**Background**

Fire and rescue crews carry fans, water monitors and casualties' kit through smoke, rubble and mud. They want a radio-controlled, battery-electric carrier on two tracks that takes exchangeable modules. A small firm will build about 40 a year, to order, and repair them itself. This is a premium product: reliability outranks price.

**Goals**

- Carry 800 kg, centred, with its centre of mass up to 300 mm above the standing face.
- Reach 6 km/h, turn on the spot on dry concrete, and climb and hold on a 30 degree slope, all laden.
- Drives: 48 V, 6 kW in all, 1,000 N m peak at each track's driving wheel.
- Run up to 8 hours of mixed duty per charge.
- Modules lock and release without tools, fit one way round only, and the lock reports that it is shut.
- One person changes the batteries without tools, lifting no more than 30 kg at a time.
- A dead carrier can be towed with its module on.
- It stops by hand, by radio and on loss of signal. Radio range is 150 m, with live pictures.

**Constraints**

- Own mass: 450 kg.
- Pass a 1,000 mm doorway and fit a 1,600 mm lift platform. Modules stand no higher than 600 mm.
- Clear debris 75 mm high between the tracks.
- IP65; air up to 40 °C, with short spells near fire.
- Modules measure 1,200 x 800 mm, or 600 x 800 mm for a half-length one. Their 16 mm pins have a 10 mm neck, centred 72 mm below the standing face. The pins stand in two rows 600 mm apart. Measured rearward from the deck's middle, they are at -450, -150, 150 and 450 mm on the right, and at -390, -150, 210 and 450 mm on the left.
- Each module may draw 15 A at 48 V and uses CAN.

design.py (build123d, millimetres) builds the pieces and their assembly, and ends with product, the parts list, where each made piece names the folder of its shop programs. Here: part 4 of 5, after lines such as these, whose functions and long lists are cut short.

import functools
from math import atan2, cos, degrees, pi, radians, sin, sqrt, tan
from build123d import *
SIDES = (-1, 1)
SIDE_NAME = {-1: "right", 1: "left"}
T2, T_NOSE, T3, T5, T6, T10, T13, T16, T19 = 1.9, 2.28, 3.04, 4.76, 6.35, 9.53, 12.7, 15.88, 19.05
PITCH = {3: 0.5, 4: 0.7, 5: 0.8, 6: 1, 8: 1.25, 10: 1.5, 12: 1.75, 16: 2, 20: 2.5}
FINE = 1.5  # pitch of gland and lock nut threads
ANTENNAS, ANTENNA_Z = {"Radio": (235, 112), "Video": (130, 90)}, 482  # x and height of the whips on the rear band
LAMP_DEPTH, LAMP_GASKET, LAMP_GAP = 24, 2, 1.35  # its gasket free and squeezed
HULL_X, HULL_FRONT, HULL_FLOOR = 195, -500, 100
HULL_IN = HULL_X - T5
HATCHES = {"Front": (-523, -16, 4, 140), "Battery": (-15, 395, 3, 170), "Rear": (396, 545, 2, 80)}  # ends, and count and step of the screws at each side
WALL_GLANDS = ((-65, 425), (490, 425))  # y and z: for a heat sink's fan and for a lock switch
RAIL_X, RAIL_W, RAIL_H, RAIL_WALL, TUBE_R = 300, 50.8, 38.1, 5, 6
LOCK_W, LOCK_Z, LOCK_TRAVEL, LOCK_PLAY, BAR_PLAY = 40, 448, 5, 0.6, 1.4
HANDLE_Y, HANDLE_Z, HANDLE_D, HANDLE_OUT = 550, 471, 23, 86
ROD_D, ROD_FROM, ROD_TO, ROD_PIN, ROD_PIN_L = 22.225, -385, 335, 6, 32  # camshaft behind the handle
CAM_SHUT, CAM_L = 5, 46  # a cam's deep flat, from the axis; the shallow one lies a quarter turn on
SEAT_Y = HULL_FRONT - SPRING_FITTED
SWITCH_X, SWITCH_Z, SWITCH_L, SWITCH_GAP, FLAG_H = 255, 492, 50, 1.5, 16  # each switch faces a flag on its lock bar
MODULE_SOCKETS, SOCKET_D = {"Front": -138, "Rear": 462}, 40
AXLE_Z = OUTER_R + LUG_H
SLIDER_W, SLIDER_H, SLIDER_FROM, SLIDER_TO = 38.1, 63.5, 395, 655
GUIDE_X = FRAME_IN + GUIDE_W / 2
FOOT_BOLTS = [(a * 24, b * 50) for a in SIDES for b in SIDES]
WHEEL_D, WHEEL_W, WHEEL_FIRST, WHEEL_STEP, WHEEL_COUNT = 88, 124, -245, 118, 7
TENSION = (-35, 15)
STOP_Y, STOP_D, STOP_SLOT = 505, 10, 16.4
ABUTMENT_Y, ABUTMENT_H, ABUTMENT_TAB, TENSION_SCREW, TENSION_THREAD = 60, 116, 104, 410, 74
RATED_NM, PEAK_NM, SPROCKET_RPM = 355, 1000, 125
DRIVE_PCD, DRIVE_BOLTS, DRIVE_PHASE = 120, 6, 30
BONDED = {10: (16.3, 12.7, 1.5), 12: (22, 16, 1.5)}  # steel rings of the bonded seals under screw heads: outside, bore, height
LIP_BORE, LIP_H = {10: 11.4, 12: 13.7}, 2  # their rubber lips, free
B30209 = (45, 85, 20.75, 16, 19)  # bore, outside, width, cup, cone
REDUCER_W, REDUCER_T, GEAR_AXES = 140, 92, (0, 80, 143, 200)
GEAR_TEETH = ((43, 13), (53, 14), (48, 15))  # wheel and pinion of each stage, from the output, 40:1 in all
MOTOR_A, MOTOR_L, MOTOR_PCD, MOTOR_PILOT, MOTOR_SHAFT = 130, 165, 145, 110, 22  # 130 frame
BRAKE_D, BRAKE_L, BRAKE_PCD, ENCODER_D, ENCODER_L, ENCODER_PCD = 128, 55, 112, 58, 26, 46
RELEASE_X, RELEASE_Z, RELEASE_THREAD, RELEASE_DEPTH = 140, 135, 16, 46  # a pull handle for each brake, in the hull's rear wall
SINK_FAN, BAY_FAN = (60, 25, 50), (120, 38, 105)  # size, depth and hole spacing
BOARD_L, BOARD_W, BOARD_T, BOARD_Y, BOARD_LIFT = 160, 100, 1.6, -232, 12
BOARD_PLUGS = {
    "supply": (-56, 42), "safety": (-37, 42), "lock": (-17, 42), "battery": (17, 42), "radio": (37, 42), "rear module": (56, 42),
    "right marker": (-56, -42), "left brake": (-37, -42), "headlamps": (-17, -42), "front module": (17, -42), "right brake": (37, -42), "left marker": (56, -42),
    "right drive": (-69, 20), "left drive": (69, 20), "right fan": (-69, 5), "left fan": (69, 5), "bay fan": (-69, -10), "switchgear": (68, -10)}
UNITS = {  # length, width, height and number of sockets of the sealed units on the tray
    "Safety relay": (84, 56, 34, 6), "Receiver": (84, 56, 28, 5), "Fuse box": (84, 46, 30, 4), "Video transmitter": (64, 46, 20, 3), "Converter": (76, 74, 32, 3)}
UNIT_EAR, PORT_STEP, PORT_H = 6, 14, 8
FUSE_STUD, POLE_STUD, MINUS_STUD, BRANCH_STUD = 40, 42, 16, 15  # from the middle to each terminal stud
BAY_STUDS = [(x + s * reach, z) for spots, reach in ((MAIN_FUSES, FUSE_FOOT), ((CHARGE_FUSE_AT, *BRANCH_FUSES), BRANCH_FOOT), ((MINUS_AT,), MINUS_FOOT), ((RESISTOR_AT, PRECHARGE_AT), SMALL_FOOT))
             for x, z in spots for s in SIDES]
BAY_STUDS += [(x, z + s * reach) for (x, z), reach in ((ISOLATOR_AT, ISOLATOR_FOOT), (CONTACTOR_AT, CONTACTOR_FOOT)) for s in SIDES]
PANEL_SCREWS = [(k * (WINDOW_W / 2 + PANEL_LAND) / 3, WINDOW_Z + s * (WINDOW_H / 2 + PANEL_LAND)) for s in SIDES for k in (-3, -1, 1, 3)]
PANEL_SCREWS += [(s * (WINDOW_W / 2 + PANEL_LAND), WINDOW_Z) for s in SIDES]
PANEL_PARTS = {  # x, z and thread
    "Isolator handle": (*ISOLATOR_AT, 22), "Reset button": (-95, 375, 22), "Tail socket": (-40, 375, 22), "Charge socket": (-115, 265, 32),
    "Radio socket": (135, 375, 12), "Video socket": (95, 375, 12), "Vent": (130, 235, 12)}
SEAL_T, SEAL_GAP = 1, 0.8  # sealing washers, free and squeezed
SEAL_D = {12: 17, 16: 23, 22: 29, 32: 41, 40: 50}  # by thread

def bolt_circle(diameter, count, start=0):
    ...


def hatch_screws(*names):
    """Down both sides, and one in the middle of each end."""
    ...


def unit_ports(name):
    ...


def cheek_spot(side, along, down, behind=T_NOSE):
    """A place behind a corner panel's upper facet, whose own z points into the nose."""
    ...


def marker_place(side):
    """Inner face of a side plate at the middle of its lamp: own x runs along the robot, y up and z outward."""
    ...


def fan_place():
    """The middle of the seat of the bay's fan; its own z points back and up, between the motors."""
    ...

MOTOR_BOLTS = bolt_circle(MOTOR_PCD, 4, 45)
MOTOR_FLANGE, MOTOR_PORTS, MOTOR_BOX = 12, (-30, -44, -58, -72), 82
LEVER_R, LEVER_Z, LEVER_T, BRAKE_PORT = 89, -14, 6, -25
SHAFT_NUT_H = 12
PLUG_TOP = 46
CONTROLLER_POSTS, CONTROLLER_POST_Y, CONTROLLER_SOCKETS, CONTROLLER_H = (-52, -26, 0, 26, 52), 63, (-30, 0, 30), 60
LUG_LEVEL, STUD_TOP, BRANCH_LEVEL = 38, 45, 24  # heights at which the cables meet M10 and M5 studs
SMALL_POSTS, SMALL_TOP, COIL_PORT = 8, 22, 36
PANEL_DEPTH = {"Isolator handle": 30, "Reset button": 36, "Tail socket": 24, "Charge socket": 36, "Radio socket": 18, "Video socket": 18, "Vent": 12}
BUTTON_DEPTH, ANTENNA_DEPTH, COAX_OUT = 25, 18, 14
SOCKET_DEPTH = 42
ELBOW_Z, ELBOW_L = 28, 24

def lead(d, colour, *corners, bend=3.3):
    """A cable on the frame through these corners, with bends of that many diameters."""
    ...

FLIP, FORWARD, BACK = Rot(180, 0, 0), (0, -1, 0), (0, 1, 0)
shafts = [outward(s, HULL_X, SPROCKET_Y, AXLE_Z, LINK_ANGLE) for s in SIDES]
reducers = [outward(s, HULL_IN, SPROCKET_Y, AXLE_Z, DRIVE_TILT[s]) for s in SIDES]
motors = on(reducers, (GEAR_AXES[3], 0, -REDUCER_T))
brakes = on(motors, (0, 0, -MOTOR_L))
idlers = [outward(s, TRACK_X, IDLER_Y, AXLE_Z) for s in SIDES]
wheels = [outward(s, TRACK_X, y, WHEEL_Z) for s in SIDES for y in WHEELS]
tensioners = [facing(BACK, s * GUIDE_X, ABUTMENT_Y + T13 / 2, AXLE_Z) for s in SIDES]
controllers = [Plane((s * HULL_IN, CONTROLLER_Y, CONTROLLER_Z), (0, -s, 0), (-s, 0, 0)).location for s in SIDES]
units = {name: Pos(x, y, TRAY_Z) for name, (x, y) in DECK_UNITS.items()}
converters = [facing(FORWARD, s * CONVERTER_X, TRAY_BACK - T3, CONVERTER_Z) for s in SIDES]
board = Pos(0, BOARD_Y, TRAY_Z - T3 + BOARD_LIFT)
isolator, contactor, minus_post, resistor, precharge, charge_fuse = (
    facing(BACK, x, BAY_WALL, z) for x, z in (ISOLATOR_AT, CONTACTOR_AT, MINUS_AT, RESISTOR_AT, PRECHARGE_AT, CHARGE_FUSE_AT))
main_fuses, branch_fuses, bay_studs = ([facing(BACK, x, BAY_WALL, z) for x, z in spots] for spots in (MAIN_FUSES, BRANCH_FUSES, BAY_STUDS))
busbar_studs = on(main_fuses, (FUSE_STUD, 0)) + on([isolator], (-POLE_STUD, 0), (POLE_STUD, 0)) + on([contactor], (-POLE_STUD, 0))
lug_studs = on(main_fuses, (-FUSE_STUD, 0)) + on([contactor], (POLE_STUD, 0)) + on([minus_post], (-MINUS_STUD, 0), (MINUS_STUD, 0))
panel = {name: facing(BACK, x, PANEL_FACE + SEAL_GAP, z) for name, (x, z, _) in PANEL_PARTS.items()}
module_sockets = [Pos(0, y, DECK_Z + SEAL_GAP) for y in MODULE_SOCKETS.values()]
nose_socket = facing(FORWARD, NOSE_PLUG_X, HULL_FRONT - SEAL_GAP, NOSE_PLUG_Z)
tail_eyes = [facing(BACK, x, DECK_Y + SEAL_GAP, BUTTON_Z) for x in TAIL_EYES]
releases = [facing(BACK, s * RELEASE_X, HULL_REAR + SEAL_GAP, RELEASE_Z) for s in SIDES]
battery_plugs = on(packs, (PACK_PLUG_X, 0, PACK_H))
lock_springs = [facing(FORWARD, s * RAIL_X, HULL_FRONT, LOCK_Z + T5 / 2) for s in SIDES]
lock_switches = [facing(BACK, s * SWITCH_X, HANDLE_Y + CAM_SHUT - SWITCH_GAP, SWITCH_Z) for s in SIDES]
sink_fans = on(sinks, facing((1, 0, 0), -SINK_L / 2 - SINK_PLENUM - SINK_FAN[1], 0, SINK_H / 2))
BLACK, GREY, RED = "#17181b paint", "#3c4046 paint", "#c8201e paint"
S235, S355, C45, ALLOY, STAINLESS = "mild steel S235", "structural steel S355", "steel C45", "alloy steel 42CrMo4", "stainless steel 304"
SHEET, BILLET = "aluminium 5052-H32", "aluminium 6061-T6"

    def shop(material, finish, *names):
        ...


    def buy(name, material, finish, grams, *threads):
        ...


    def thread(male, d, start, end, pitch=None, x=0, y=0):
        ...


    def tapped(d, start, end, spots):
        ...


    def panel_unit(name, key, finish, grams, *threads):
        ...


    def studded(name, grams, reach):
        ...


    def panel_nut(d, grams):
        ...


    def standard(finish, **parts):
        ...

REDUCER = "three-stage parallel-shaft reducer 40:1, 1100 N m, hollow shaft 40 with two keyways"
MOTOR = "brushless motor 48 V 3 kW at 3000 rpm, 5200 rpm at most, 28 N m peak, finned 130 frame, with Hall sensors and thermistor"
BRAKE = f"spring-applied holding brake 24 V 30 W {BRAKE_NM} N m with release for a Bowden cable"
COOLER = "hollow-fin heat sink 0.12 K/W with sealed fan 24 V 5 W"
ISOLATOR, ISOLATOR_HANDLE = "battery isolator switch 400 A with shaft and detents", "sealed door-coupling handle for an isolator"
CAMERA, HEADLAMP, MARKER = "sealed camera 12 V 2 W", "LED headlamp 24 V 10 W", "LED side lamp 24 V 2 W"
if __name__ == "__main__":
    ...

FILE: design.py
    SOCKET_THREAD, RING_THREAD = thread(True, 22, 4, 14, FINE), thread(False, 22, 5, 14, FINE)
    FLANGE_SCREW = buy("flanged socket cap screw M12 x 20, 10.9, flange 24", ALLOY, "zinc steel", 38, thread(True, 12, 0, -20))
    SEALS = {d: f"bonded seal {LIP_BORE[d]} x {outside} x {high} with high-tensile ring" for d, (outside, _, high) in BONDED.items()}

    pieces = {
        **shop(S355, BLACK, "Belly", "Hull side", "Front bulkhead", "Rear bulkhead", "Top flange", "Bow plate", "Bow bar", "Bow top", "Bow cheek", "Keel web", "Chin", "Earthing stud",
               "Outrigger", "Deck rail", "Mudguard", "Cone bracket", "Battery tray", "Hold-down lug", "Inner plate", "Outer plate", "Cross tube", "Frame foot", "Slider guide",
               "Abutment", "Rail bearer", "Plate post", "Idler wheel", "Screw boss", "Lug web", "Cable trough", "Front outrigger", "Frame spigot", "Guide cheek", "Battery key", "Fan bracket"),
        **shop(SHEET, GREY, "Upper body", "Nose carrier", "Front hatch", "Battery hatch", "Rear hatch", "Right side plate", "Left side plate"),
        **shop(SHEET, RED, "Centre panel", "Right corner panel", "Left corner panel"),
        **shop(SHEET, BLACK, "Rear panel"),
        **shop(BILLET, GREY, "Button guard"),
        **shop(SHEET, "aluminium", "Lamp bracket", "Electronics tray", "Tray gusset"),
        **shop(BILLET, "aluminium", "Wheel collar", "Disc post", "Idler disc"),
        **shop(BILLET, "black anodised aluminium", "Camera bezel", "Disc sleeve", "Road wheel"),
        **shop(C45, BLACK, "Lock handle"),
        **shop(STAINLESS, "steel", "Cone"),
        **shop(STAINLESS, "stainless steel", "Pin receiver", "Lock bar", "Spring seat", "Lock spring"),
        **shop(C45, "blackened steel", "Bearing housing", "End washer", "Idler hub", "Bearing spacer"),
        **shop(C45, "zinc steel", "Wheel axle", "Slider", "Idler cap", "Lock rod", "Recoil seat"),
        **shop("acetal (POM)", "black plastic", "Lock bush"),
        **shop("copper", "tin", "Fuse busbar", "Contactor busbar"),
        **shop(S235, "zinc steel", "Hold-down bar"),
        **shop(ALLOY, "blackened steel", "Drive shaft", "Sprocket hub", "Stub axle"),
        **shop("wear steel 450 HB", BLACK, "Sprocket"),
        **shop("spring steel", BLACK, "Recoil spring"),
        **shop("HDPE", "black plastic", "Slide rail"),
        **shop("foam", "black rubber", "Deck gasket", "Panel gasket", "Lamp gasket"),
        **shop("rubber EPDM", "black rubber", "Battery pad"),
        **shop("FR4", "green", "Vehicle board"),
        **standard("blackened steel", Motor_screw="ISO4762 M8x25", Brake_screw="ISO4762 M6x60", Encoder_screw="ISO4762 M3x10", Housing_screw="ISO4762 M10x35", Hub_screw="ISO4762 M16x35",
                   Sprocket_screw="ISO4762 M12x30", Bracket_screw="ISO4762 M6x12", Stop_screw="ISO4762 M10x16", Idler_screw="ISO4762 M16x30",
                   Plate_screw="ISO7380 M8x16", Hatch_screw="ISO7380 M6x12", Panel_screw="ISO7380 M6x12"),
        **standard("stainless steel", Cone_screw="ISO7380 M8x16", Rail_screw="ISO7380 M5x25", Receiver_screw="ISO10642 M5x16", Camera_screw="ISO4762 M4x14", Lamp_screw="ISO4762 M5x10",
                   Disc_screw="ISO7380 M10x80", Lock_pin=f"ISO2338 {ROD_PIN}x{ROD_PIN_L}", Seat_pin="ISO2338 3x16", Handle_screw="ISO4762 M5x16"),
        **standard("zinc steel", Tension_screw=f"ROD M20x{TENSION_SCREW}", Head_nut="ISO4032 M20", Head_lock_nut="ISO4035 M20", Tension_washer="ISO7089 M20", Tension_nut="ISO4032 M20",
                   Tension_lock_nut="ISO4035 M20", Post_nut="ISO4032 M10", Wing_nut="DIN315 M10", Tray_screw="ISO7380 M6x12", Tray_nut="CLINCH M6", Standoff="STANDOFF M3x12",
                   Board_screw="ISO4762 M3x8", Unit_stud="STUD M4x12", Unit_nut="ISO10511 M4", Switchgear_stud="STUD M5x16", Switchgear_nut="ISO7040 M5",
                   Busbar_nut="ISO4032 M10", Terminal_nut="ISO4032 M10", Fan_screw="ISO4762 M4x45"),
        "Hold-down post": {"bought": "ROD M10x65", "finish": "zinc steel"},
        "Gland": {"bought": "GLAND M12"},
        "Housing O-ring": {"bought": "ORING 135x3", "material": "rubber NBR"},
        "Housing screw seal": buy(SEALS[10], C45, "zinc steel", 1),
        "Housing seal lip": buy(SEALS[10], "rubber NBR", "black rubber", 0.1),
        "Frame screw seal": buy(SEALS[12], C45, "zinc steel", 2),
        "Frame seal lip": buy(SEALS[12], "rubber NBR", "black rubber", 0.1),
        "Frame screw": FLANGE_SCREW,
        "Axle screw": FLANGE_SCREW,
        **{f"{name} stud": buy("weld stud ISO 13918 PT M6 x 16", S235, "steel", 3, thread(True, 6, 0.8, 16)) for name in ("Controller", "Sink")},
        **{f"{name} nut": buy("serrated flange nut DIN 6923 M6", C45, "zinc steel", 3, thread(False, 6, 0, 6)) for name in ("Controller", "Sink")},
        "Heat sink": buy(COOLER, "aluminium 6063-T6", "black anodised aluminium", 1400),
        "Heat sink fan": buy(COOLER, "PBT-GF30", "black plastic", 90),
        "Bay fan": buy("axial fan 120 x 38, 24 V 8 W", "PBT-GF30", "black plastic", 290),
        "Wheel bearing inner ring": buy("sealed ball bearing 6204-2RS, C4 clearance", "bearing steel 100Cr6", "steel", 35),
        "Wheel bearing outer ring": buy("sealed ball bearing 6204-2RS, C4 clearance", "bearing steel 100Cr6", "steel", 75),
        "Idler main bearing inner ring": buy("sealed double-row ball bearing 3206-2RS", "bearing steel 100Cr6", "steel", 95),
        "Idler main bearing outer ring": buy("sealed double-row ball bearing 3206-2RS", "bearing steel 100Cr6", "steel", 195),
        "Idler bearing inner ring": buy("sealed ball bearing 6206-2RS", "bearing steel 100Cr6", "steel", 65),
        "Idler bearing outer ring": buy("sealed ball bearing 6206-2RS", "bearing steel 100Cr6", "steel", 135),
        "Bearing cup": buy("cup of taper roller bearing 30209", "bearing steel 100Cr6", "steel", 155),
        "Bearing cone": buy("cone of taper roller bearing 30209", "bearing steel 100Cr6", "steel", 320),
        "Shaft seal": buy("cassette shaft seal 55 x 85 x 10", "rubber NBR", "black rubber", 60),
        "Shaft nut": buy("self-locking shaft nut GUK 9, M45 x 1.5", C45, "steel", 130, thread(False, B30209[0], 0, SHAFT_NUT_H, FINE)),
        "Reducer key": buy("parallel key DIN 6885 A 12 x 8 x 80", C45, "steel", 58),
        "Hub key": buy("parallel key DIN 6885 A 14 x 9 x 56", C45, "steel", 52),
        "Right track": buy("steel-cored rubber track 190 x 72 x 42", "rubber NR", "#26282e rubber", 42000),
        "Left track": buy("steel-cored rubber track 190 x 72 x 42", "rubber NR", "#26282e rubber", 42000),
        "Reducer case": buy(REDUCER, "aluminium A356", "#4a5560 paint", 8200, *tapped(10, 0, -20, bolt_circle(DRIVE_PCD, DRIVE_BOLTS, DRIVE_PHASE)),
                            *tapped(8, -REDUCER_T, 15.5 - REDUCER_T, [(GEAR_AXES[3] + x, y) for x, y in MOTOR_BOLTS])),
        "Reducer output": buy(REDUCER, "case-hardening steel 16MnCr5", "steel", 3000),
        "Reducer third shaft": buy(REDUCER, "case-hardening steel 16MnCr5", "steel", 1400),
        "Reducer second shaft": buy(REDUCER, "case-hardening steel 16MnCr5", "steel", 1200),
        "Reducer input": buy(REDUCER, "case-hardening steel 16MnCr5", "steel", 400),
        "Motor case": buy(MOTOR, BILLET, "black paint", 2400, *tapped(6, -MOTOR_L, 14 - MOTOR_L, bolt_circle(BRAKE_PCD, 3, 60))),
        "Motor stator": buy(MOTOR, "electrical steel M270-35A", "copper", 4900),
        "Motor rotor": buy(MOTOR, "electrical steel M270-35A", "steel", 3400),
        "Brake body": buy(BRAKE, C45, "zinc steel", 3600, *tapped(3, -BRAKE_L, 8 - BRAKE_L, bolt_circle(ENCODER_PCD, 2, 90))),
        "Brake disc": buy(BRAKE, C45, "steel", 400),
        "Encoder": buy("bearingless encoder 5 V, 1000 lines", BILLET, "black plastic", 90),
        "Drain plug": buy("screw plug DIN 908 M16 x 1.5 with sealing ring", STAINLESS, "stainless steel", 20, thread(True, 16, 0, -8, FINE)),
        "Edge guard": buy("rubber edge guard for 3 mm sheet", "rubber EPDM", "black rubber", 9),
        "Handle grommet": buy("grommet 27 x 23", "rubber EPDM", "black rubber", 3),
        "Weld stud": buy("weld stud ISO 13918 PT M5 x 12", SHEET, "aluminium", 1, thread(True, 5, 0.8, 12)),
        "Stud nut": buy("serrated flange nut DIN 6923 M5", STAINLESS, "stainless steel", 2, thread(False, 5, 0, 5)),
        "Side lamp": buy(MARKER, "PC", "black plastic", 50),
        "Side lamp lens": buy(MARKER, "PC", "white light", 10),
        "Headlamp": buy(HEADLAMP, "aluminium A380", "black paint", 130, thread(False, 5, -LAMP_DEPTH, 10 - LAMP_DEPTH)),
        "Headlamp lens": buy(HEADLAMP, "PC", "white light", 6),
        "Camera": buy(CAMERA, BILLET, "black paint", 90),
        "Camera lens": buy(CAMERA, "glass", "#0b0e16 plastic", 4),
        "Lock switch": buy("inductive proximity switch M12 x 1, 24 V, range 4 mm", "brass C360", "nickel", 25, thread(True, 12, 0, 8 - SWITCH_L, 1)),
        "Switch nut": buy("lock nut M12 x 1", "brass C360", "nickel", 5, thread(False, 12, 0, 4, 1)),
        "Module socket": buy("capped module socket IP67, 48 V 20 A and CAN", "PA6", "black plastic", 110, thread(True, SOCKET_D, 0, -14, FINE)),
        "Socket nut": panel_nut(SOCKET_D, 28),
        "Thumb screw": buy("knurled thumb screw DIN 653 M6 x 12", STAINLESS, "stainless steel", 20, thread(True, 6, 0, -12)),
        "Battery": buy("LiFePO4 battery pack 51.2 V 52 Ah, 160 A peak, with protection (BMS), thermistors and socket", SHEET, "#2d3f55 paint", 26000),
        "Battery plug": buy("keyed, latched battery plug 200 A with pilot contacts", "PA6", "orange plastic", 260),
        "Motor controller": buy("brushless motor controller 48 V, 70 A rated, 200 A peak, CAN, 24 V logic supply", "aluminium A380", "aluminium", 1700),
        "Safety relay": buy("two-channel safety relay 24 V 6 A, with instant contacts and contacts delayed by 1.5 s", "PA6", "yellow plastic", 230),
        "Radio receiver": buy("radio receiver 434 MHz 12 V 2 W with stop and reset contacts and CAN", "PA6", "grey plastic", 190),
        "Fuse box": buy("fuse box 58 V, blade fuses 3 and 10 A", "PA6", "black plastic", 130),
        "Video transmitter": buy("video transmitter 2.4 GHz 12 V 6 W for three cameras", BILLET, "aluminium", 110),
        "Radio converter": buy("DC-DC converter 48 V to 12 V 60 W", "aluminium A380", "aluminium", 300),
        "Main converter": buy("DC-DC converter 48 V to 24 V 240 W", "aluminium A380", "aluminium", 320),
        "Main fuse": studded("fuse 200 A 70 V in its holder", 160, FUSE_STUD),
        "Charge fuse": buy("fuse 50 A 58 V in its holder", "PA6", "black plastic", 40),
        "Branch fuse": buy("fuse 20 A 58 V in its holder", "PA6", "black plastic", 40),
        "Isolator": studded(ISOLATOR, 400, POLE_STUD),
        "Isolator shaft": buy(ISOLATOR, C45, "zinc steel", 50),
        "Contactor": studded("contactor 400 A, coil 24 V 8 W", 560, POLE_STUD),
        "Minus post": studded("insulated terminal block 400 A with two linked M10 studs", 130, MINUS_STUD),

        "Precharge resistor": buy("precharge resistor 22 ohm 25 W, 100 J a pulse", BILLET, "gold", 20),
        "Precharge relay": buy("sealed relay 60 V 10 A, coil 24 V 2 W", "PA6", "black plastic", 40),
        "Isolator handle": panel_unit(ISOLATOR_HANDLE, "Isolator handle", "black plastic", 50),
        "Isolator knob": buy(ISOLATOR_HANDLE, "PA6", "red plastic", 30),
        "Stop button": buy("emergency stop switch 24 V, two break contacts", "PA6", "red plastic", 45, thread(True, 22, 0, -14, FINE)),
        "Tail camera": buy("sealed camera 12 V 2 W with thread M22 x 1.5", BILLET, "black plastic", 60, thread(True, 22, 0, -14, FINE)),
        "Tail lamp": buy("sealed LED lamp 12 V 5 W with thread M22 x 1.5", "PC", "white light", 40, thread(True, 22, 0, -14, FINE)),
        "Tilt sensor": buy("tilt sensor module with gyroscope", "PA6", "black plastic", 3),
        "Reset button": panel_unit("push button switch 24 V", "Reset button", "blue plastic", 35),
        "Charge socket": panel_unit("capped charge socket 60 V 50 A", "Charge socket", "black plastic", 70),
        **{f"{name} socket": panel_unit("coaxial bulkhead socket TNC", f"{name} socket", "nickel", 15) for name in ANTENNAS},
        "Radio antenna": buy("elbow whip antenna 434 MHz", "TPU", "black plastic", 35, thread(True, 12, 0, -14, FINE)),
        "Video antenna": buy("elbow whip antenna 2.4 GHz", "TPU", "black plastic", 30, thread(True, 12, 0, -14, FINE)),
        "Vent": panel_unit("membrane vent plug M12", "Vent", "black plastic", 4),
        "Nose socket": buy("keyed 12-way panel socket IP67 13 A", "PA6", "black plastic", 30, thread(True, 22, 0, -14, FINE), SOCKET_THREAD),
        "Nose plug": buy("keyed 12-way plug IP67 13 A with coupling ring", "PA6", "black plastic", 35, RING_THREAD),
        "Tail socket": panel_unit("keyed 8-way panel socket IP67 13 A", "Tail socket", "black plastic", 30, SOCKET_THREAD),
        "Tail plug": buy("keyed 8-way elbow plug IP67 13 A with coupling ring", "PA6", "black plastic", 35, RING_THREAD),
        "Release handle": buy("sealed twist-lock pull handle for a Bowden cable, with break contact 24 V", "zinc", "yellow plastic", 110, thread(True, RELEASE_THREAD, 0, -14, FINE)),
        "Release nut": panel_nut(RELEASE_THREAD, 10),
        "Charge socket nut": panel_nut(32, 22),
        "Button nut": panel_nut(22, 15),
        "Antenna nut": panel_nut(12, 8),
        **{f"{name} seal": buy(f"sealing washer {d} x {SEAL_D[d]} x {SEAL_T}", "rubber EPDM", "black rubber", 1)
           for name, d in (("Socket", SOCKET_D), ("Charge socket", 32), ("Button", 22), ("Release", RELEASE_THREAD), ("Antenna", 12))},
    }
    pieces["Hold-down lug"]["threads"] = [thread(False, 10, 0, T10)]
    pieces["Slider"]["threads"] = [{"male": False, "d": 20, "pitch": PITCH[20], "from": [0, SLIDER_FROM, 0], "to": [0, SLIDER_FROM + TENSION_THREAD, 0]}]

    def copies(name, *numbers):
        return [f"{name}-{k}" for k in numbers]

    def of(side, name, count=1):
        """That side's copies of a piece."""
        return copies(name, *range(1 + count * (side > 0), 1 + count + count * (side > 0)))

    def each(side, *names):
        return [copy for name in names for copy in of(side, name)]

    def every(name, count):
        return copies(name, *range(1, count + 1))

    def joined(how, firsts, seconds):
        return [[a, b, how] for a in firsts for b in seconds]

    # ------------------------------------------------------------ how it holds and moves

    bodies = {"frame": ["Belly-1"], "lock handle": ["Lock rod-1", "Lock handle-1", "Handle screw-1", *every("Lock pin", 2)], "isolator": ["Isolator shaft-1", "Isolator knob-1"]}
    hull, walls = ["Belly-1", *every("Hull side", 2)], ["Front bulkhead-1", "Rear bulkhead-1"]
    bosses, deck_count = every("Screw boss", len(hatch_screws(*HATCHES) + PANEL_SCREWS)), len(hatch_screws(*HATCHES))
    deck_bosses, panel_bosses = bosses[:deck_count], bosses[deck_count:]
    joins = [*joined("weld", hull[:1], hull[1:]), *joined("weld", walls, hull), *joined("weld", ["Top flange-1"], hull + walls),
             *joined("weld", ["Bow plate-1", "Belly-1"], every("Bow cheek", 2) + every("Keel web", 2)), *joined("weld", ["Bow bar-1"], ["Bow plate-1", "Bow top-1"]),
             *joined("weld", ["Belly-1"], ["Bow top-1", "Chin-1", "Battery tray-1", "Fan bracket-1", *every("Earthing stud", 2)]), ["Battery tray-1", "Battery key-1", "weld"],
             ["Upper body-1", "Nose carrier-1", "weld"], *joined("weld", ["Upper body-1"], every("Button guard", 2)),
             *[[*ends, "weld"] for wall, lug, web in zip(walls, every("Hold-down lug", 2), every("Lug web", 2)) for ends in ((wall, lug), (wall, web), (lug, web), ("Belly-1", web))],
             *joined("weld", ["Top flange-1"], deck_bosses), *joined("weld", ["Belly-1"], panel_bosses), *joined("weld", ["Electronics tray-1"], every("Tray gusset", 2)),
             *[[stud, sheet, "weld"] for sheet, stud in zip(["Centre panel-1"] * 4 + [f"{side} {piece}-1" for piece in ("corner panel", "side plate") for side in ("Right", "Right", "Left", "Left")],
                                                            every("Weld stud", 12))],
             *joined("press", ["Lock rod-1"], every("Lock pin", 2)), *joined("press", ["Electronics tray-1"], every("Standoff", 6) + every("Unit stud", 12) + every("Tray nut", 4)),
             *joined("press", walls[1:], every("Switchgear stud", len(BAY_STUDS))),
             *[[f"Battery-{k}", f"Battery plug-{k}", "press"] for k in (1, 2)],  # a plug's own sprung contacts and latch hold it, and a hand pulls it
             ["Top flange-1", "Deck gasket-1", "glue"], *joined("glue", ["Battery tray-1"], every("Battery pad", 2)), ["Hold-down bar-1", "Battery pad-3", "glue"],
             ["Vehicle board-1", "Tilt sensor-1", "glue"]]  # soldered by its pins
    ACROSS_WAY, UP_WAY, DOWN_WAY = [1, 0, 0], [0, 0, 1], [0, 0, -1]

    def hinge(name, place, base="frame", axis=ACROSS_WAY, **more):
        return {"name": name, "type": "hinge", "on": base, "moves": name, "at": list(place.position), "axis": axis, **more}

    def slide(name, spot, axis, travel, **more):
        return {"name": name, "type": "slide", "on": "frame", "moves": name, "at": list(spot), "axis": axis, "range": list(travel), **more}

    joints = [hinge("lock handle", Pos(0, HANDLE_Y, HANDLE_Z), axis=[-1, 0, 0], holds_by=["Lock rod-1", "Lock bar-1"]),
              hinge("isolator", isolator, axis=list(BACK), range=[0, 90], holds_by=["Isolator-1", "Isolator shaft-1"])]
    couples, followers, stops, drives, springs = [], [], [], [], []
    for i, s in enumerate(SIDES):
        side, k = SIDE_NAME[s], i + 1
        track, sprocket, tensioner, screw = f"{side.title()} track-1", f"{side} sprocket", f"{side} tensioner", f"{side} tension screw"
        seats, guides = of(s, "Recoil seat", 2), of(s, "Slider guide", 2)
        train = [(sprocket, "Reducer output"), (f"{side} third shaft", "Reducer third shaft"), (f"{side} second shaft", "Reducer second shaft"), (f"{side} rotor", "Reducer input")]
        bodies |= {name: of(s, piece) for name, piece in train}
        bodies[sprocket] += each(s, "Drive shaft", "Shaft nut", "Sprocket hub", "End washer", "Hub screw", "Sprocket") + of(s, "Sprocket screw", 6)
        bodies[sprocket] += [c for name in ("Bearing cone", "Reducer key", "Hub key") for c in of(s, name, 2)]
        bodies[f"{side} rotor"] += each(s, "Motor rotor", "Brake disc")
        bodies[tensioner] = each(s, "Slider", "Stop screw", "Stub axle", "Bearing spacer", "Idler cap", "Idler screw", "Idler main bearing inner ring", "Idler bearing inner ring")
        bodies[screw] = each(s, "Tension screw", "Head nut", "Head lock nut", "Tension nut", "Tension lock nut")
        bodies[f"{side} idler"] = each(s, "Idler hub", "Idler wheel", "Idler disc", "Idler main bearing outer ring", "Idler bearing outer ring")
        bodies[f"{side} idler"] += [c for name in ("Disc post", "Disc sleeve", "Disc screw") for c in of(s, name, 2)]
        bodies[f"{side} lock bar"] = each(s, "Lock bar", "Spring seat", "Seat pin")
        joints += [hinge(name, reducers[i] * Pos(reach, 0, -REDUCER_T / 2)) for (name, _), reach in zip(train, GEAR_AXES)]
        joints += [slide(tensioner, (s * GUIDE_X, STOP_Y, AXLE_Z), [0, 1, 0], TENSION), hinge(f"{side} idler", idlers[i], tensioner),
                   hinge(screw, tensioners[i], axis=[0, 1, 0], range=[-360 * mm / PITCH[20] for mm in TENSION[::-1]], holds_by=[f"Tension nut-{k}", seats[1]]),
                   slide(f"{side} lock bar", (s * RAIL_X, 0, LOCK_Z), [0, 1, 0], (0, ROD_D / 2 - CAM_SHUT))]
        couples += [{"follows": fast, "drive": slow, "ratio": -wheel / pinion, "between": each(s, small, large), "unit": True} for (slow, large), (fast, small), (wheel, pinion) in zip(train, train[1:], GEAR_TEETH)]
        couples += [{"follows": tensioner, "drive": screw, "ratio": -PITCH[20] / 360, "between": each(s, "Slider", "Tension screw")},
                    {"follows": f"{side} idler", "drive": sprocket, "between": each(s, "Idler wheel", "Sprocket"), "belt": track}]
        for n in range(i * WHEEL_COUNT + 1, k * WHEEL_COUNT + 1):
            bodies[f"road wheel {n}"] = [f"Road wheel-{n}", *copies("Wheel bearing outer ring", 2 * n - 1, 2 * n)]
            joints.append(hinge(f"road wheel {n}", wheels[n - 1]))
            couples.append({"follows": f"road wheel {n}", "drive": sprocket, "between": [f"Road wheel-{n}", f"Sprocket-{k}"], "belt": track})
        followers.append({"joint": f"{side} lock bar", "between": [f"Lock bar-{k}", "Lock rod-1"], "toward": -1})
        springs.append({"copy": f"Lock spring-{k}", "from": ["frame", list(lock_springs[i].position)], "to": [f"{side} lock bar", [s * RAIL_X, SEAT_Y, LOCK_Z + T5 / 2]]})
        stops += [{"joint": tensioner, "at": end, "between": [f"Stop screw-{k}", guides[1]]} for end in TENSION]
        drives.append({"joint": sprocket, "by": each(s, "Motor stator", "Motor rotor"), "rated": RATED_NM, "peak": PEAK_NM, "speed": 6 * SPROCKET_RPM, "brake": True})
        plates, tubes = each(s, "Inner plate", "Outer plate"), of(s, "Cross tube", 2)
        joins += [*joined("weld", of(s, "Front outrigger") + of(s, "Outrigger", 3), each(s, "Hull side", "Deck rail", "Mudguard")), [f"Lock bar-{k}", f"Seat pin-{k}", "press"],
                  *joined("weld", tubes, plates + of(s, "Rail bearer")), *[[tube, foot, "weld"] for tube, foot in zip(tubes, of(s, "Frame foot", 2))],
                  *joined("weld", guides, [plates[0], f"Guide cheek-{k}"]), [guides[1], tubes[1], "weld"],
                  *joined("weld", of(s, "Abutment"), plates), *joined("weld", plates[1:], of(s, "Plate post", 3)),
                  *joined("press", of(s, "Bearing housing"), of(s, "Bearing cup", 2) + of(s, "Shaft seal")), *joined("press", of(s, "Stub axle"), of(s, "Slider")),
                  *joined("press", of(s, "Drive shaft"), of(s, "Bearing cone", 2)),
                  *joined("press", of(s, "Idler hub"), each(s, "Idler main bearing outer ring", "Idler bearing outer ring")),
                  *joined("weld", of(s, "Cable trough") + of(s, "Controller stud", 4) + of(s, "Sink stud", 4) + of(s, "Frame spigot", 2), of(s, "Hull side"))]
    joins += [[f"Road wheel-{(n + 1) // 2}", f"Wheel bearing outer ring-{n}", "press"] for n in range(1, 4 * WHEEL_COUNT + 1)]

    # ------------------------------------------------------------ order of assembly

    def put(what, way=None, travel=60):
        what = [what] if isinstance(what, str) else what
        return {"put": what, "from": list(way), "travel": travel} if way else {"put": what}

    def group(name, *steps):
        return {"group": name, "steps": list(steps)}

    def sided(name, count=1, travel=60, way=1):
        """On both sides, from outside or from inside."""
        return [put(of(s, name, count), (way * s, 0, 0), travel) for s in SIDES]

    order = [put("Belly-1"), group("front bulkhead", put(walls[0]), put("Lug web-1", BACK), put("Hold-down lug-1", BACK)), put("@front bulkhead", UP_WAY, 450),
             group("rear bulkhead", put(walls[1]), put("Lug web-2", FORWARD), put("Hold-down lug-2", FORWARD)),
             group("studded bulkhead", put("@rear bulkhead"), put(every("Switchgear stud", len(BAY_STUDS)), FORWARD)), put("@studded bulkhead", UP_WAY, 450),
             *[group(f"{SIDE_NAME[s]} hull side", put(of(s, "Hull side")), put(of(s, "Frame spigot", 2), (s, 0, 0))) for s in SIDES], *[put(f"@{SIDE_NAME[s]} hull side", (s, 0, 0)) for s in SIDES],
             *sided("Controller stud", 4, way=-1), *sided("Sink stud", 4), put(["Battery tray-1", "Fan bracket-1"], UP_WAY, 450), put("Battery key-1", UP_WAY, 450),
             put(every("Cable trough", 2), UP_WAY, 120), put(panel_bosses, BACK), group("top flange", put("Top flange-1"), put(deck_bosses, UP_WAY)), put("@top flange", UP_WAY),
             put(every("Keel web", 2), (0, -1, -1), 120), put(every("Bow cheek", 2), FORWARD, 100), put("Bow plate-1", (0, -1, -1), 120), put("Bow top-1", FORWARD, 100), put("Bow bar-1", FORWARD),
             put("Chin-1", FORWARD, 130), put(every("Earthing stud", 2), DOWN_WAY), *sided("Front outrigger", 1, 250), *sided("Outrigger", 3, 250), put(every("Deck rail", 2), UP_WAY),
             *sided("Mudguard", 1, 250), put("Drain plug-1", DOWN_WAY), put(every("Edge guard", 4), BACK, 20), *sided("Gland", way=-1),
             *[put(copies("Gland", n, n + 1), (s, 0, 0), 220) for s, n in zip(SIDES, (5, 7))], *[put(each(s, "Heat sink", "Heat sink fan"), (s, 0, 0), 220) for s in SIDES], *sided("Sink nut", 4, 220),
             put("Bay fan-1", UP_WAY, 450), put(every("Fan screw", 4), fan_place().z_axis.direction)]
    for i, s in enumerate(SIDES):
        side, out, inward = SIDE_NAME[s], (s, 0, 0), (-s, 0, 0)
        order += [group(f"{side} drive", put(each(s, "Reducer case", "Reducer output", "Reducer third shaft", "Reducer second shaft", "Reducer input")),
                        put(each(s, "Motor case", "Motor stator", "Motor rotor"), inward), put(of(s, "Motor screw", 4), inward, 200), put(each(s, "Brake body", "Brake disc"), inward, 90),
                        put(of(s, "Brake screw", 3), inward, 90), put(of(s, "Encoder"), inward), put(of(s, "Encoder screw", 2), inward)),
                  {"put": [f"@{side} drive"], "path": [[-20 * s, 0, 0], [0, 0, 450]]}]
        cups, cones, keyway = of(s, "Bearing cup", 2), of(s, "Bearing cone", 2), tuple(shafts[i].x_axis.direction)
        order += [group(f"{side} shaft", put(of(s, "Drive shaft")), put(cones[0], inward, 180)),
                  group(f"{side} final drive", put(of(s, "Bearing housing")), put(cups[0], out), put(cups[1], inward), put(f"@{side} shaft", out, 200), put(cones[1], inward, 130),
                        put(of(s, "Shaft nut"), inward, 110), put(of(s, "Shaft seal"), out, 80), put(of(s, "Housing O-ring"), inward, 110),
                        *[put([f"Reducer key-{n}", f"Hub key-{n}"], Vector(keyway) * way, 90) for n, way in ((2 * i + 1, 1), (2 * i + 2, -1))]),
                  put(f"@{side} final drive", out, 320), put(of(s, "Housing screw seal", 6) + of(s, "Housing seal lip", 6), out, 240), put(of(s, "Housing screw", 6), out, 240),
                  put(of(s, "Sprocket hub"), out, 160), put(of(s, "End washer"), out, 100),
                  put(of(s, "Hub screw"), out, 130), put(of(s, "Sprocket"), out, 130), put(of(s, "Sprocket screw", 6), out, 130)]
    for i, s in enumerate(SIDES):
        side, out, inward = SIDE_NAME[s], (s, 0, 0), (-s, 0, 0)
        numbers = range(i * WHEEL_COUNT + 1, (i + 1) * WHEEL_COUNT + 1)
        rings = [each(s, f"{bearing} inner ring", f"{bearing} outer ring") for bearing in ("Idler main bearing", "Idler bearing")]
        order += [group(f"wheel {n}", put(f"Road wheel-{n}"), put(f"Wheel axle-{n}", out, 170),
                        *[step for end, way in ((2 * n - 1, out), (2 * n, inward)) for step in (put([f"Wheel bearing inner ring-{end}", f"Wheel bearing outer ring-{end}"], way), put(f"Wheel collar-{end}", way))])
                  for n in numbers]
        order += [group(f"{side} idler", put(of(s, "Idler hub")), put(of(s, "Idler wheel"), inward), put(rings[0], inward), put(of(s, "Bearing spacer"), out, 90), put(rings[1], out),
                        put(of(s, "Disc post", 2), out, 80), put(of(s, "Idler disc"), out), put(of(s, "Disc sleeve", 2), out), put(of(s, "Disc screw", 2), out, 100)),
                  group(f"{side} tensioner", put(of(s, "Slider")), put(of(s, "Stub axle"), out), put(f"@{side} idler", out, 100), put(of(s, "Idler cap"), out), put(of(s, "Idler screw"), out)),
                  group(f"{side} recoil", put(of(s, "Recoil spring")), put(f"Recoil seat-{2 * i + 1}", FORWARD, 80), put(f"Recoil seat-{2 * i + 2}", BACK, 80)),
                  group(f"{side} tension screw", put(of(s, "Tension screw")), put(of(s, "Head nut"), FORWARD), put(of(s, "Head lock nut"), FORWARD)),
                  group(f"{side} track frame", put(of(s, "Inner plate")), put(of(s, "Slider guide", 2), out), put(of(s, "Guide cheek"), out), put(of(s, "Abutment"), out),
                        put(of(s, "Cross tube", 2), UP_WAY), put(of(s, "Outer plate"), out),
                        put(of(s, "Frame foot", 2), inward), put(of(s, "Rail bearer"), UP_WAY), put(of(s, "Plate post", 3), out), put(of(s, "Slide rail"), UP_WAY), put(of(s, "Rail screw", 4), UP_WAY),
                        put([f"@wheel {n}" for n in numbers], DOWN_WAY, 90), put([f"Axle screw-{2 * n - 1}" for n in numbers], out), put([f"Axle screw-{2 * n}" for n in numbers], inward),
                        put(f"@{side} recoil", inward, 110), put(of(s, "Tension washer"), UP_WAY, 130), put(f"@{side} tension screw", FORWARD, 1000), put(f"Gland-{i + 3}", inward),
                        put(of(s, "Tension nut"), BACK, 270),
                        put(of(s, "Tension lock nut"), BACK, 270), put(f"@{side} tensioner", BACK, 330), put(of(s, "Stop screw"), UP_WAY, 80)),
                  put(f"@{side} track frame", out, 240),
                  *[{"put": [copy for name in names for n, copy in enumerate(of(s, name, 8)) if FOOT_BOLTS[n % 4][0] * way > 0], "path": [[-24 * s, 0, 0], [0, 30 * way, 0], [-26 * s, 0, 0], [0, 0, 400]]}
                    for names in (("Frame screw seal", "Frame seal lip"), ("Frame screw",)) for way in SIDES],
                  {"put": [f"{side.title()} track-1"], "in_place": "wound"}]  # with the idler drawn in, the track is lifted 30 over the sprocket's teeth and pushed on from the side
    order += [put(every("Cone bracket", 2), UP_WAY, 200), put(every("Bracket screw", 4), FORWARD, 100), put(every("Cone", 2), UP_WAY, 200), put(every("Cone screw", 2), DOWN_WAY),
              *sided("Motor controller", travel=80, way=-1), *sided("Controller nut", 4, way=-1),
              group("electronics", put("Electronics tray-1"), put(every("Standoff", 6) + every("Unit stud", 8), DOWN_WAY), put(copies("Unit stud", 9, 10, 11, 12), BACK),
                    put(every("Tray nut", 4), FORWARD, 280), put(every("Tray gusset", 2), (0, -1, -1), 200), put("Vehicle board-1", UP_WAY), put("Tilt sensor-1", UP_WAY), put(every("Board screw", 6), UP_WAY),
                    put(["Safety relay-1", "Radio receiver-1", "Fuse box-1", "Video transmitter-1"], UP_WAY), put(every("Unit nut", 8), UP_WAY),
                    put(["Radio converter-1", "Main converter-1"], FORWARD, 280), put(copies("Unit nut", 9, 10, 11, 12), FORWARD, 280)),
              {"put": ["@electronics"], "path": [[0, -21, 0], [0, 0, 360]]}, put(every("Tray screw", 4), BACK),
              put([*every("Main fuse", 2), "Charge fuse-1", *every("Branch fuse", 3), "Isolator-1", "Isolator shaft-1", "Contactor-1", "Minus post-1", "Precharge resistor-1", "Precharge relay-1"], BACK, 140),
              put(every("Switchgear nut", len(BAY_STUDS)), BACK, 140), put(["Fuse busbar-1", "Contactor busbar-1"], BACK, 140), put(every("Busbar nut", len(busbar_studs)), BACK, 140),
              put(every("Terminal nut", len(lug_studs)), BACK, 140),
              put(every("Release seal", 2), BACK), put(every("Release handle", 2), BACK, 80), put(every("Release nut", 2), FORWARD, 50),
              group("rear panel", put("Rear panel-1"), put(["Charge socket seal-1", *every("Button seal", 3), *every("Antenna seal", 3)], BACK),
                    put([f"{name}-1" for name in (*PANEL_PARTS, "Isolator knob")], BACK, 80), put(["Charge socket nut-1", *every("Button nut", 3), *every("Antenna nut", 3)], FORWARD, 80)),
              put("Panel gasket-1", BACK), put("@rear panel", BACK, 90), put(every("Panel screw", len(PANEL_SCREWS)), BACK), put("Button seal-6", FORWARD, 130),
              put("Nose socket-1", FORWARD, 130), put("Button nut-6", BACK, 40),
              put(every("Lock switch", 2), BACK, 70), put(every("Switch nut", 2), BACK), put(copies("Switch nut", 3, 4), FORWARD, 30),
              *sided("Lock bush", travel=30, way=-1), put("Lock rod-1", (-1, 0, 0), 760), put(every("Lock pin", 2), DOWN_WAY, 30), put(every("Lock bar", 2), BACK, 1130),
              put(every("Lock spring", 2), FORWARD), put(every("Spring seat", 2), FORWARD), put(every("Seat pin", 2), UP_WAY)]
    red = [("Centre panel-1", (1, 2, 3, 4), BACK)] + [(f"{SIDE_NAME[s].title()} corner panel-1", (n, n + 1), cheek_spot(s, 0, 0).z_axis.direction) for s, n in zip(SIDES, (5, 7))]
    order += [group(sheet[:-2].lower(), put(sheet), put(copies("Weld stud", *numbers), way)) for sheet, numbers, way in red]
    order += [group("upper body", put("Upper body-1"), {"put": ["Nose carrier-1"], "path": [[0, 30, 0], [0, 0, -200]]}, put(every("Button guard", 2), FORWARD),
                    *[step for sheet, numbers, way in red for step in (put(f"@{sheet[:-2].lower()}", -Vector(way)), put(copies("Stud nut", *numbers), way))],
                    *[put(each(s, "Camera", "Camera lens"), BACK) for s in SIDES], put(every("Camera bezel", 2), FORWARD), put(every("Camera screw", 6), BACK),
                    put(every("Lamp gasket", 2), FORWARD), *[put(each(s, "Headlamp", "Headlamp lens"), FORWARD) for s in SIDES], put(every("Lamp bracket", 2), BACK), put(every("Lamp screw", 2), BACK),
                    put("Handle grommet-1", (-1, 0, 0)), put(copies("Button seal", 4, 5, 9, 10) + copies("Antenna seal", 4, 5), BACK), put([*every("Stop button", 2), "Tail camera-1", "Tail lamp-1", "Radio antenna-1", "Video antenna-1"], BACK),
                    put(copies("Button nut", 4, 5, 9, 10) + copies("Antenna nut", 4, 5), FORWARD),
                    put(copies("Button seal", 7, 8), FORWARD), put(copies("Stop button", 3, 4), FORWARD), put(copies("Button nut", 7, 8), BACK)),
              put("Deck gasket-1", UP_WAY), put("@upper body", UP_WAY, 280), put(every("Pin receiver", 8), UP_WAY, 80),
              put(every("Receiver screw", 16), UP_WAY), put("Lock handle-1", (-1, 0, 0)), put("Handle screw-1", BACK),
              {"put": ["Nose plug-1"], "path": [[0, -14, 0], [0, 0, 90]]}, put("Tail plug-1", BACK, 90)]
    for i, s in enumerate(SIDES):
        name, normal = f"{SIDE_NAME[s]} side plate", -marker_place(s).z_dir
        order += [group(name, put(f"{name.capitalize()}-1"), put(copies("Weld stud", 9 + 2 * i, 10 + 2 * i), normal), put(each(s, "Side lamp", "Side lamp lens"), normal),
                        put(copies("Stud nut", 9 + 2 * i, 10 + 2 * i), normal)), put(f"@{name}", (s, 0, 0)), put(of(s, "Plate screw", 3), (s, 0, 0))]
    order += [put(every("Hold-down post", 2), UP_WAY, 180), put(every("Post nut", 2), UP_WAY, 180), put(every("Battery pad", 2), UP_WAY, 420), put(every("Battery", 2), UP_WAY, 420),
              group("hold-down", put("Hold-down bar-1"), put("Battery pad-3", DOWN_WAY)), put("@hold-down", UP_WAY, 140), put(every("Wing nut", 2), UP_WAY, 140), put(every("Battery plug", 2), UP_WAY, 150),
              *[step for k, name in enumerate(MODULE_SOCKETS, 1) for step in (
                  group(f"{name.lower()} hatch", put(f"{name} hatch-1"), put(f"Socket seal-{k}", UP_WAY), put(f"Module socket-{k}", UP_WAY), put(f"Socket nut-{k}", DOWN_WAY)),
                  put(f"@{name.lower()} hatch", UP_WAY))],
              put(every("Hatch screw", len(hatch_screws("Front", "Rear"))), UP_WAY), put("Battery hatch-1", UP_WAY), put(every("Thumb screw", len(hatch_screws("Battery"))), UP_WAY)]

    # ------------------------------------------------------------ harness

    def tip(place, x=0, y=0, z=0):
        return (place * Pos(x, y, z)).position

    def moved(spot, x=None, y=None, z=None):
        return Vector(*[old if new is None else new for old, new in zip(spot, (x, y, z))])

    def rise(spot, level):
        """Straight up from a terminal."""
        return spot, moved(spot, z=level)

    def drop(spot, level):
        """Straight down to a terminal."""
        return moved(spot, z=level), spot

    ports = {name: [tip(place, x, y, UNITS[name][2] + PORT_H) for x, y in unit_ports(name)] for name, place in units.items()}
    relay, radio, fuses, video = (ports[name] for name in ("Safety relay", "Receiver", "Fuse box", "Video transmitter"))
    rail_12, rail_24 = ([tip(place, x, y, UNITS["Converter"][2] + PORT_H) for x, y in unit_ports("Converter")] for place in converters)
    plugs = {name: tip(board, x, y, BOARD_T) for name, (x, y) in BOARD_PLUGS.items()}
    backs = {name: tip(place, z=-PANEL_DEPTH[name]) for name, place in panel.items()}
    posts = [[tip(place, x, CONTROLLER_POST_Y, 30) for x in CONTROLLER_POSTS] for place in controllers]
    fuse_in = [tip(place, -FUSE_STUD, 0, LUG_LEVEL) for place in main_fuses]
    switch_in, switch_out = (tip(isolator, s * POLE_STUD, 0, LUG_LEVEL) for s in SIDES)
    pole_out = tip(contactor, POLE_STUD, 0, LUG_LEVEL)
    minus_in, minus_out = (tip(minus_post, s * MINUS_STUD, 0, LUG_LEVEL) for s in SIDES)
    charge, box_fuse, front_fuse, rear_fuse = ([tip(place, s * BRANCH_STUD, 0, BRANCH_LEVEL) for s in SIDES] for place in (charge_fuse, *branch_fuses))
    relay_posts, resistor_posts = ([tip(place, s * SMALL_POSTS, 0, SMALL_TOP) for s in SIDES] for place in (precharge, resistor))
    pack_pilot, pack_plus, pack_minus = ([tip(place, x, 0, PLUG_TOP) for place in battery_plugs] for x in (-21, -8, 10))
    sockets = [[tip(place, x, y, -SOCKET_DEPTH) for x, y in ((-8, -4), (8, -4), (0, 9))] for place in module_sockets]
    coil = [tip(contactor * Rot(0, 0, 225), COIL_PORT + run, 0, 44) for run in (20, 0)]
    spout, coax = tip(panel["Tail socket"], 0, -ELBOW_L, ELBOW_Z), [tip(panel[f"{name} socket"], z=COAX_OUT) for name in ANTENNAS]
    LANE_X, LANE_FRONT, STUD = 177, -50, 5  # power runs along the left wall and signals along the right
    X, Y, Z = Vector(STUD, 0, 0), Vector(0, STUD, 0), Vector(0, 0, STUD)

    def left_lane(y, low, z, x=LANE_X, front=LANE_FRONT - 12):
        """Up the rear bay's wall at y, and forward to the front bay."""
        return Vector(x, y, low), Vector(x, y, z), Vector(x, front, z)

    def right_lane(terminal, z, y):
        """From a terminal in the front bay back to y."""
        return *rise(terminal, z), Vector(-120, LANE_FRONT + 6, z), Vector(-LANE_X, LANE_FRONT + 6, z), Vector(-LANE_X, y, z)

    def to_panel(terminal, z, end, y):
        return lead(4, "grey", *right_lane(terminal, z, y), *drop(moved(end, y=y), z), end)

    def to_controller(i, socket, level):
        face = tip(controllers[i], CONTROLLER_SOCKETS[socket], -10, CONTROLLER_H)
        return *drop(face - Vector(SIDES[i] * 18, 0, 0), level), face

    def from_converter(port, y, x, level):
        """Round the edge of the tray."""
        return port, moved(port, y=y), *rise(moved(port, x=x, y=y), level)

    def gland(place, x, z, run):
        """Out of a gland on a motor, brake or encoder."""
        return tip(place, x, 0, z), tip(place, x + run, 0, z)

    def to_lock_switch(i, z):
        (y, low), s = WALL_GLANDS[1], SIDES[i]
        return (s * 168, y, z), (s * 168, y, low), (s * SWITCH_X, y, low), (s * SWITCH_X, y, SWITCH_Z), tip(lock_switches[i], z=-SWITCH_L)

    def to_sink_fan(i):
        (y, z), s, end = WALL_GLANDS[0], SIDES[i], tip(sink_fans[i], 0, 0, SINK_FAN[1] / 2) + Vector(0, 0, SINK_FAN[0] / 2)
        return (s * 150, y, z), (s * 240, y, z), (s * 240, y, 484), (s * 240, end.Y, 484), moved(end, x=s * 240)

    def release(i, *way):
        """From the lever of a brake, along the corner of the floor on the other side, to its handle."""
        s, lever = -SIDES[i], tip(brakes[i], LEVER_R, 0, LEVER_Z - LEVER_T / 2)
        x, z, end = s * (HULL_IN - 6), HULL_FLOOR + T5 + 6, tip(releases[1 - i], z=-RELEASE_DEPTH)
        turns = [moved(lever, x=x)] + [moved(lever, x=x, y=y) for y in way]
        return lead(5, "black", lever, *turns, moved(turns[-1], z=z), (x, 424, z), moved(end, y=454), end, bend=7)

    # Supply rails
    #   48 V, 290 A at the most: two packs in parallel, each through its own 200 A plug, 35 mm2 and 200 A fuse; then by busbars through the 400 A isolator and contactor.
    #     Behind the contactor: 25 mm2 to each controller (phases 70 A rated and 200 A peak; it draws 120 A at the most, or 60 A with one pack in),
    #     and a 20 A fuse and two 4 mm2 cores to each module socket.
    #   48 V, 20 A: from the isolator through a branch fuse to the precharge relay, and to the fuse box, which feeds both converters.
    #   48 V, 50 A: from the charge socket through its fuse to the packs' busbar. Neither pole of the battery is tied to the hull.
    #   24 V, 10 A: main converter, for the safety relay and the vehicle board, which passes it on to the controllers' logic, the three fans and the lock switches.
    #   12 V, 5 A: radio converter, for the receiver, the video transmitter, the cameras and the tail lamp.
    # Drivers and inputs
    #   Each motor: its controller, by three 16 mm2 phases. Its Hall sensors, thermistor and encoder: that controller's sockets. Commands: CAN from the vehicle board.
    #   Each brake (1.25 A), the contactor, the precharge relay, the headlamps and the side lamps: MOSFET outputs of the vehicle board. The first three get their 24 V
    #     through the safety relay, and have Zener clamps, so that they drop fast. The board closes the contactor once the controllers report 95 % of the packs' voltage.
    #   All four stop buttons, the contacts of both release handles and the receiver's stop contact: safety relay. A stop lets the controllers slow the tracks, and after 1.5 s cuts the drives and the module sockets from the
    #     battery and drops both brakes. The reset button or the receiver's reset contact resets the relay, once every stop contact is shut again.
    #   Lock switches, in series: an input of the vehicle board. Battery management, receiver and module sockets: its CAN plugs. Cameras and tail lamp: video transmitter, through the nose and tail plugs.
    # Lugs, plugs, ties and the service loops behind the rear panel and the hatches are not drawn
    cables = [
        lead(11, "red", *rise(pack_plus[0], 477), (-150, 215, 477), (-150, fuse_in[1].Y, 477), moved(fuse_in[1], x=-150), fuse_in[1] - X, bend=3.1),
        lead(11, "red", *rise(pack_plus[1], 477), (fuse_in[0].X, 345, 477), *drop(fuse_in[0] + Z, 477)),
        lead(11, "black", *rise(pack_minus[0], 477), (102, 300, 477), (102, 464, 477), (102, 464, 325), minus_in + Vector(5, 3, 3)),
        lead(11, "black", *rise(pack_minus[1], 477), (86, 350, 477), (86, 464, 477), (86, 464, 325), minus_in + Vector(-5, 3, 3)),
        lead(9, "black", minus_out + X + Z, *left_lane(441, 288, 445), (40, -222, 440), posts[0][1] + Vector(8, 0, -3)),
        lead(9, "black", minus_out + X - Z + Y, *left_lane(452, 275, 455, front=-150), posts[1][1] + Vector(6, 6, -3)),
        lead(9, "red", pole_out + Z, (pole_out.X + 4, 452, 395), *left_lane(463, 465, 465)[1:], (160, -105, 452), posts[1][0] + Vector(0, 8, -3)),
        lead(9, "red", pole_out + Y + X, *left_lane(474, 385, 475), (40, -250, 452), posts[0][0] + Vector(8, 0, -3)),
        *[lead(8, "orange", *gland(motors[0], MOTOR_BOX, z, run), *rise(moved(tip(motors[0], MOTOR_BOX + run, 0, z), post.X), level), *drop(post, level))
          for z, post, run, level in zip(MOTOR_PORTS, posts[0][:1:-1], (65, 75, 85), (481, 491, 501))],
        *[lead(8, "orange", *gland(motors[1], MOTOR_BOX, z, 30), moved(tip(motors[1], MOTOR_BOX + 30, 0, z), y=post.Y), post - Vector(8, 0, 3)) for z, post in zip(MOTOR_PORTS, posts[1][:1:-1])],
        lead(6, "red", backs["Charge socket"] + Z, moved(backs["Charge socket"], y=455) + Z, charge[0] - Z / 2),
        lead(6, "red", charge[1] + X / 2, (-62, 440, 300), switch_in - X),
        lead(6, "black", backs["Charge socket"] - Z, moved(backs["Charge socket"], y=470) - Z, (62, 470, 260), minus_in - Z + Y),
        lead(5, "red", switch_out - Z, moved(switch_out, z=255), box_fuse[1] + Z / 2),
        lead(5, "red", box_fuse[0] - Z / 2, moved(box_fuse[0], z=200), (162, 414, 200), (162, 414, 315), *left_lane(414, 350, 434, 174.3), (140, -80, 434), *drop(fuses[3], 434)),
        lead(5, "black", minus_out + Z - Y / 2, (152, 428, 315), *left_lane(424, 335, 434, 180.5, -85), (140, -105, 434), (fuses[2].X, -105, 434), *drop(fuses[2], 434)),
        lead(3, "red", box_fuse[0] + Y, moved(box_fuse[0], y=446), moved(relay_posts[0], y=446), relay_posts[0]),
        lead(3, "red", relay_posts[1], moved(relay_posts[1], y=436), moved(resistor_posts[0], y=436), resistor_posts[0]),
        lead(3, "red", resistor_posts[1], moved(resistor_posts[1], y=436), (-20, 452, 208), (front_fuse[1].X, 452, 208), front_fuse[1] + Y),
        lead(6, "red", pole_out - Z, (146, 466, 320), (146, 466, 262), rear_fuse[1] + X / 2 + Y / 2),
        lead(5, "red", rear_fuse[1] - Z / 2, front_fuse[1] + Z / 2),
        lead(5, "red", rear_fuse[0] + Y, moved(rear_fuse[0], y=455), (50, 458, 275), (50, 458, 340), moved(sockets[1][1], z=420), sockets[1][1]),
        lead(5, "black", minus_in - X, (70, 466, 300), (35, 466, 335), moved(sockets[1][0], z=400), sockets[1][0]),
        lead(5, "red", front_fuse[0] + Y, moved(front_fuse[0], y=483), *left_lane(483, front_fuse[0].Z, 484, 180.5), (70, -112, 446), *drop(sockets[0][1], 446)),
        lead(5, "black", minus_out + Y, moved(minus_out, y=483), *left_lane(483, minus_out.Z, 484, 174.3, -40), (60, -100, 450), *drop(sockets[0][0], 450)),
        lead(5, "red", *from_converter(rail_24[2], -82, 127, 412), (fuses[1].X, -104, 412), *drop(fuses[1], 412)),
        lead(5, "red", *from_converter(rail_12[0], -101, -127, 419), *drop(fuses[0], 419)),
        lead(5, "red", *from_converter(rail_24[1], -89, 127, 440), *drop(plugs["supply"], 440)),
        lead(4, "red", *from_converter(rail_24[0], -96, 127, 402), *drop(relay[5], 406)),
        lead(4, "red", *from_converter(rail_12[1], -107, -127, 396), *drop(video[0], 396)),
        lead(4, "red", *from_converter(rail_12[2], -113, -127, 412), *drop(radio[0], 412)),
        lead(4, "violet", *rise(plugs["front module"], 425), *drop(sockets[0][2], 425)),
        lead(4, "violet", *rise(plugs["rear module"], 455), (30, -100, 455), (-110, -100, 455), *right_lane(plugs["rear module"], 455, sockets[1][2].Y)[2:], *drop(sockets[1][2], 455)),
        lead(4, "violet", *rise(plugs["battery"], 467), (-90, -70, 467), (-90, 60, 467), *drop(pack_pilot[0] - Y, 467)),
        lead(4, "violet", *rise(pack_pilot[0] + Y, 458), *drop(pack_pilot[1], 458)),
        lead(4, "violet", *rise(plugs["radio"], 400), *drop(radio[3], 400)),
        lead(5, "yellow", *rise(plugs["safety"], 409), *drop(relay[3], 409)),

        lead(4, "yellow", *rise(radio[1], 420), *drop(relay[4], 420)),
        lead(4, "yellow", *rise(radio[2], 432), (-30, -158, 432), *drop(relay[0], 432)),
        lead(4, "blue", *rise(plugs["switchgear"] - X, 425), (40, -150, 425), *right_lane(plugs["switchgear"], 431, 422)[2:], (-166, 422, 370), (-166, 422, 275), *drop(tip(precharge, 0, -18, 11), 270)),
        lead(4, "blue", *right_lane(plugs["switchgear"] + X, 449, 451), (coil[0].X - 20, 451, 449), *coil),
        to_panel(relay[2], 437, backs["Reset button"], 470),
        to_panel(relay[1] - X / 2 + Y / 2, 443, backs["Tail socket"] + X, 478),
        to_panel(video[1], 461, backs["Video socket"], 478),
        to_panel(radio[4], 473, backs["Radio socket"], 485),
        to_panel(video[2] - X / 2, 485, backs["Tail socket"] + Z, 463),
        lead(4, "grey", *rise(spout + Y, 412), *drop(tip(tail_eyes[0], 0, 10, 8 - BUTTON_DEPTH), 440)),
        lead(4, "white", *[tip(place, x, 0, 8 - BUTTON_DEPTH) for place, x in zip(tail_eyes, (-10, 10))]),
        lead(4, "grey", *rise(relay[1] + X / 2 + Y / 2, 468), tip(nose_socket, 0, -6, -60), tip(nose_socket, 0, -6, -24)),
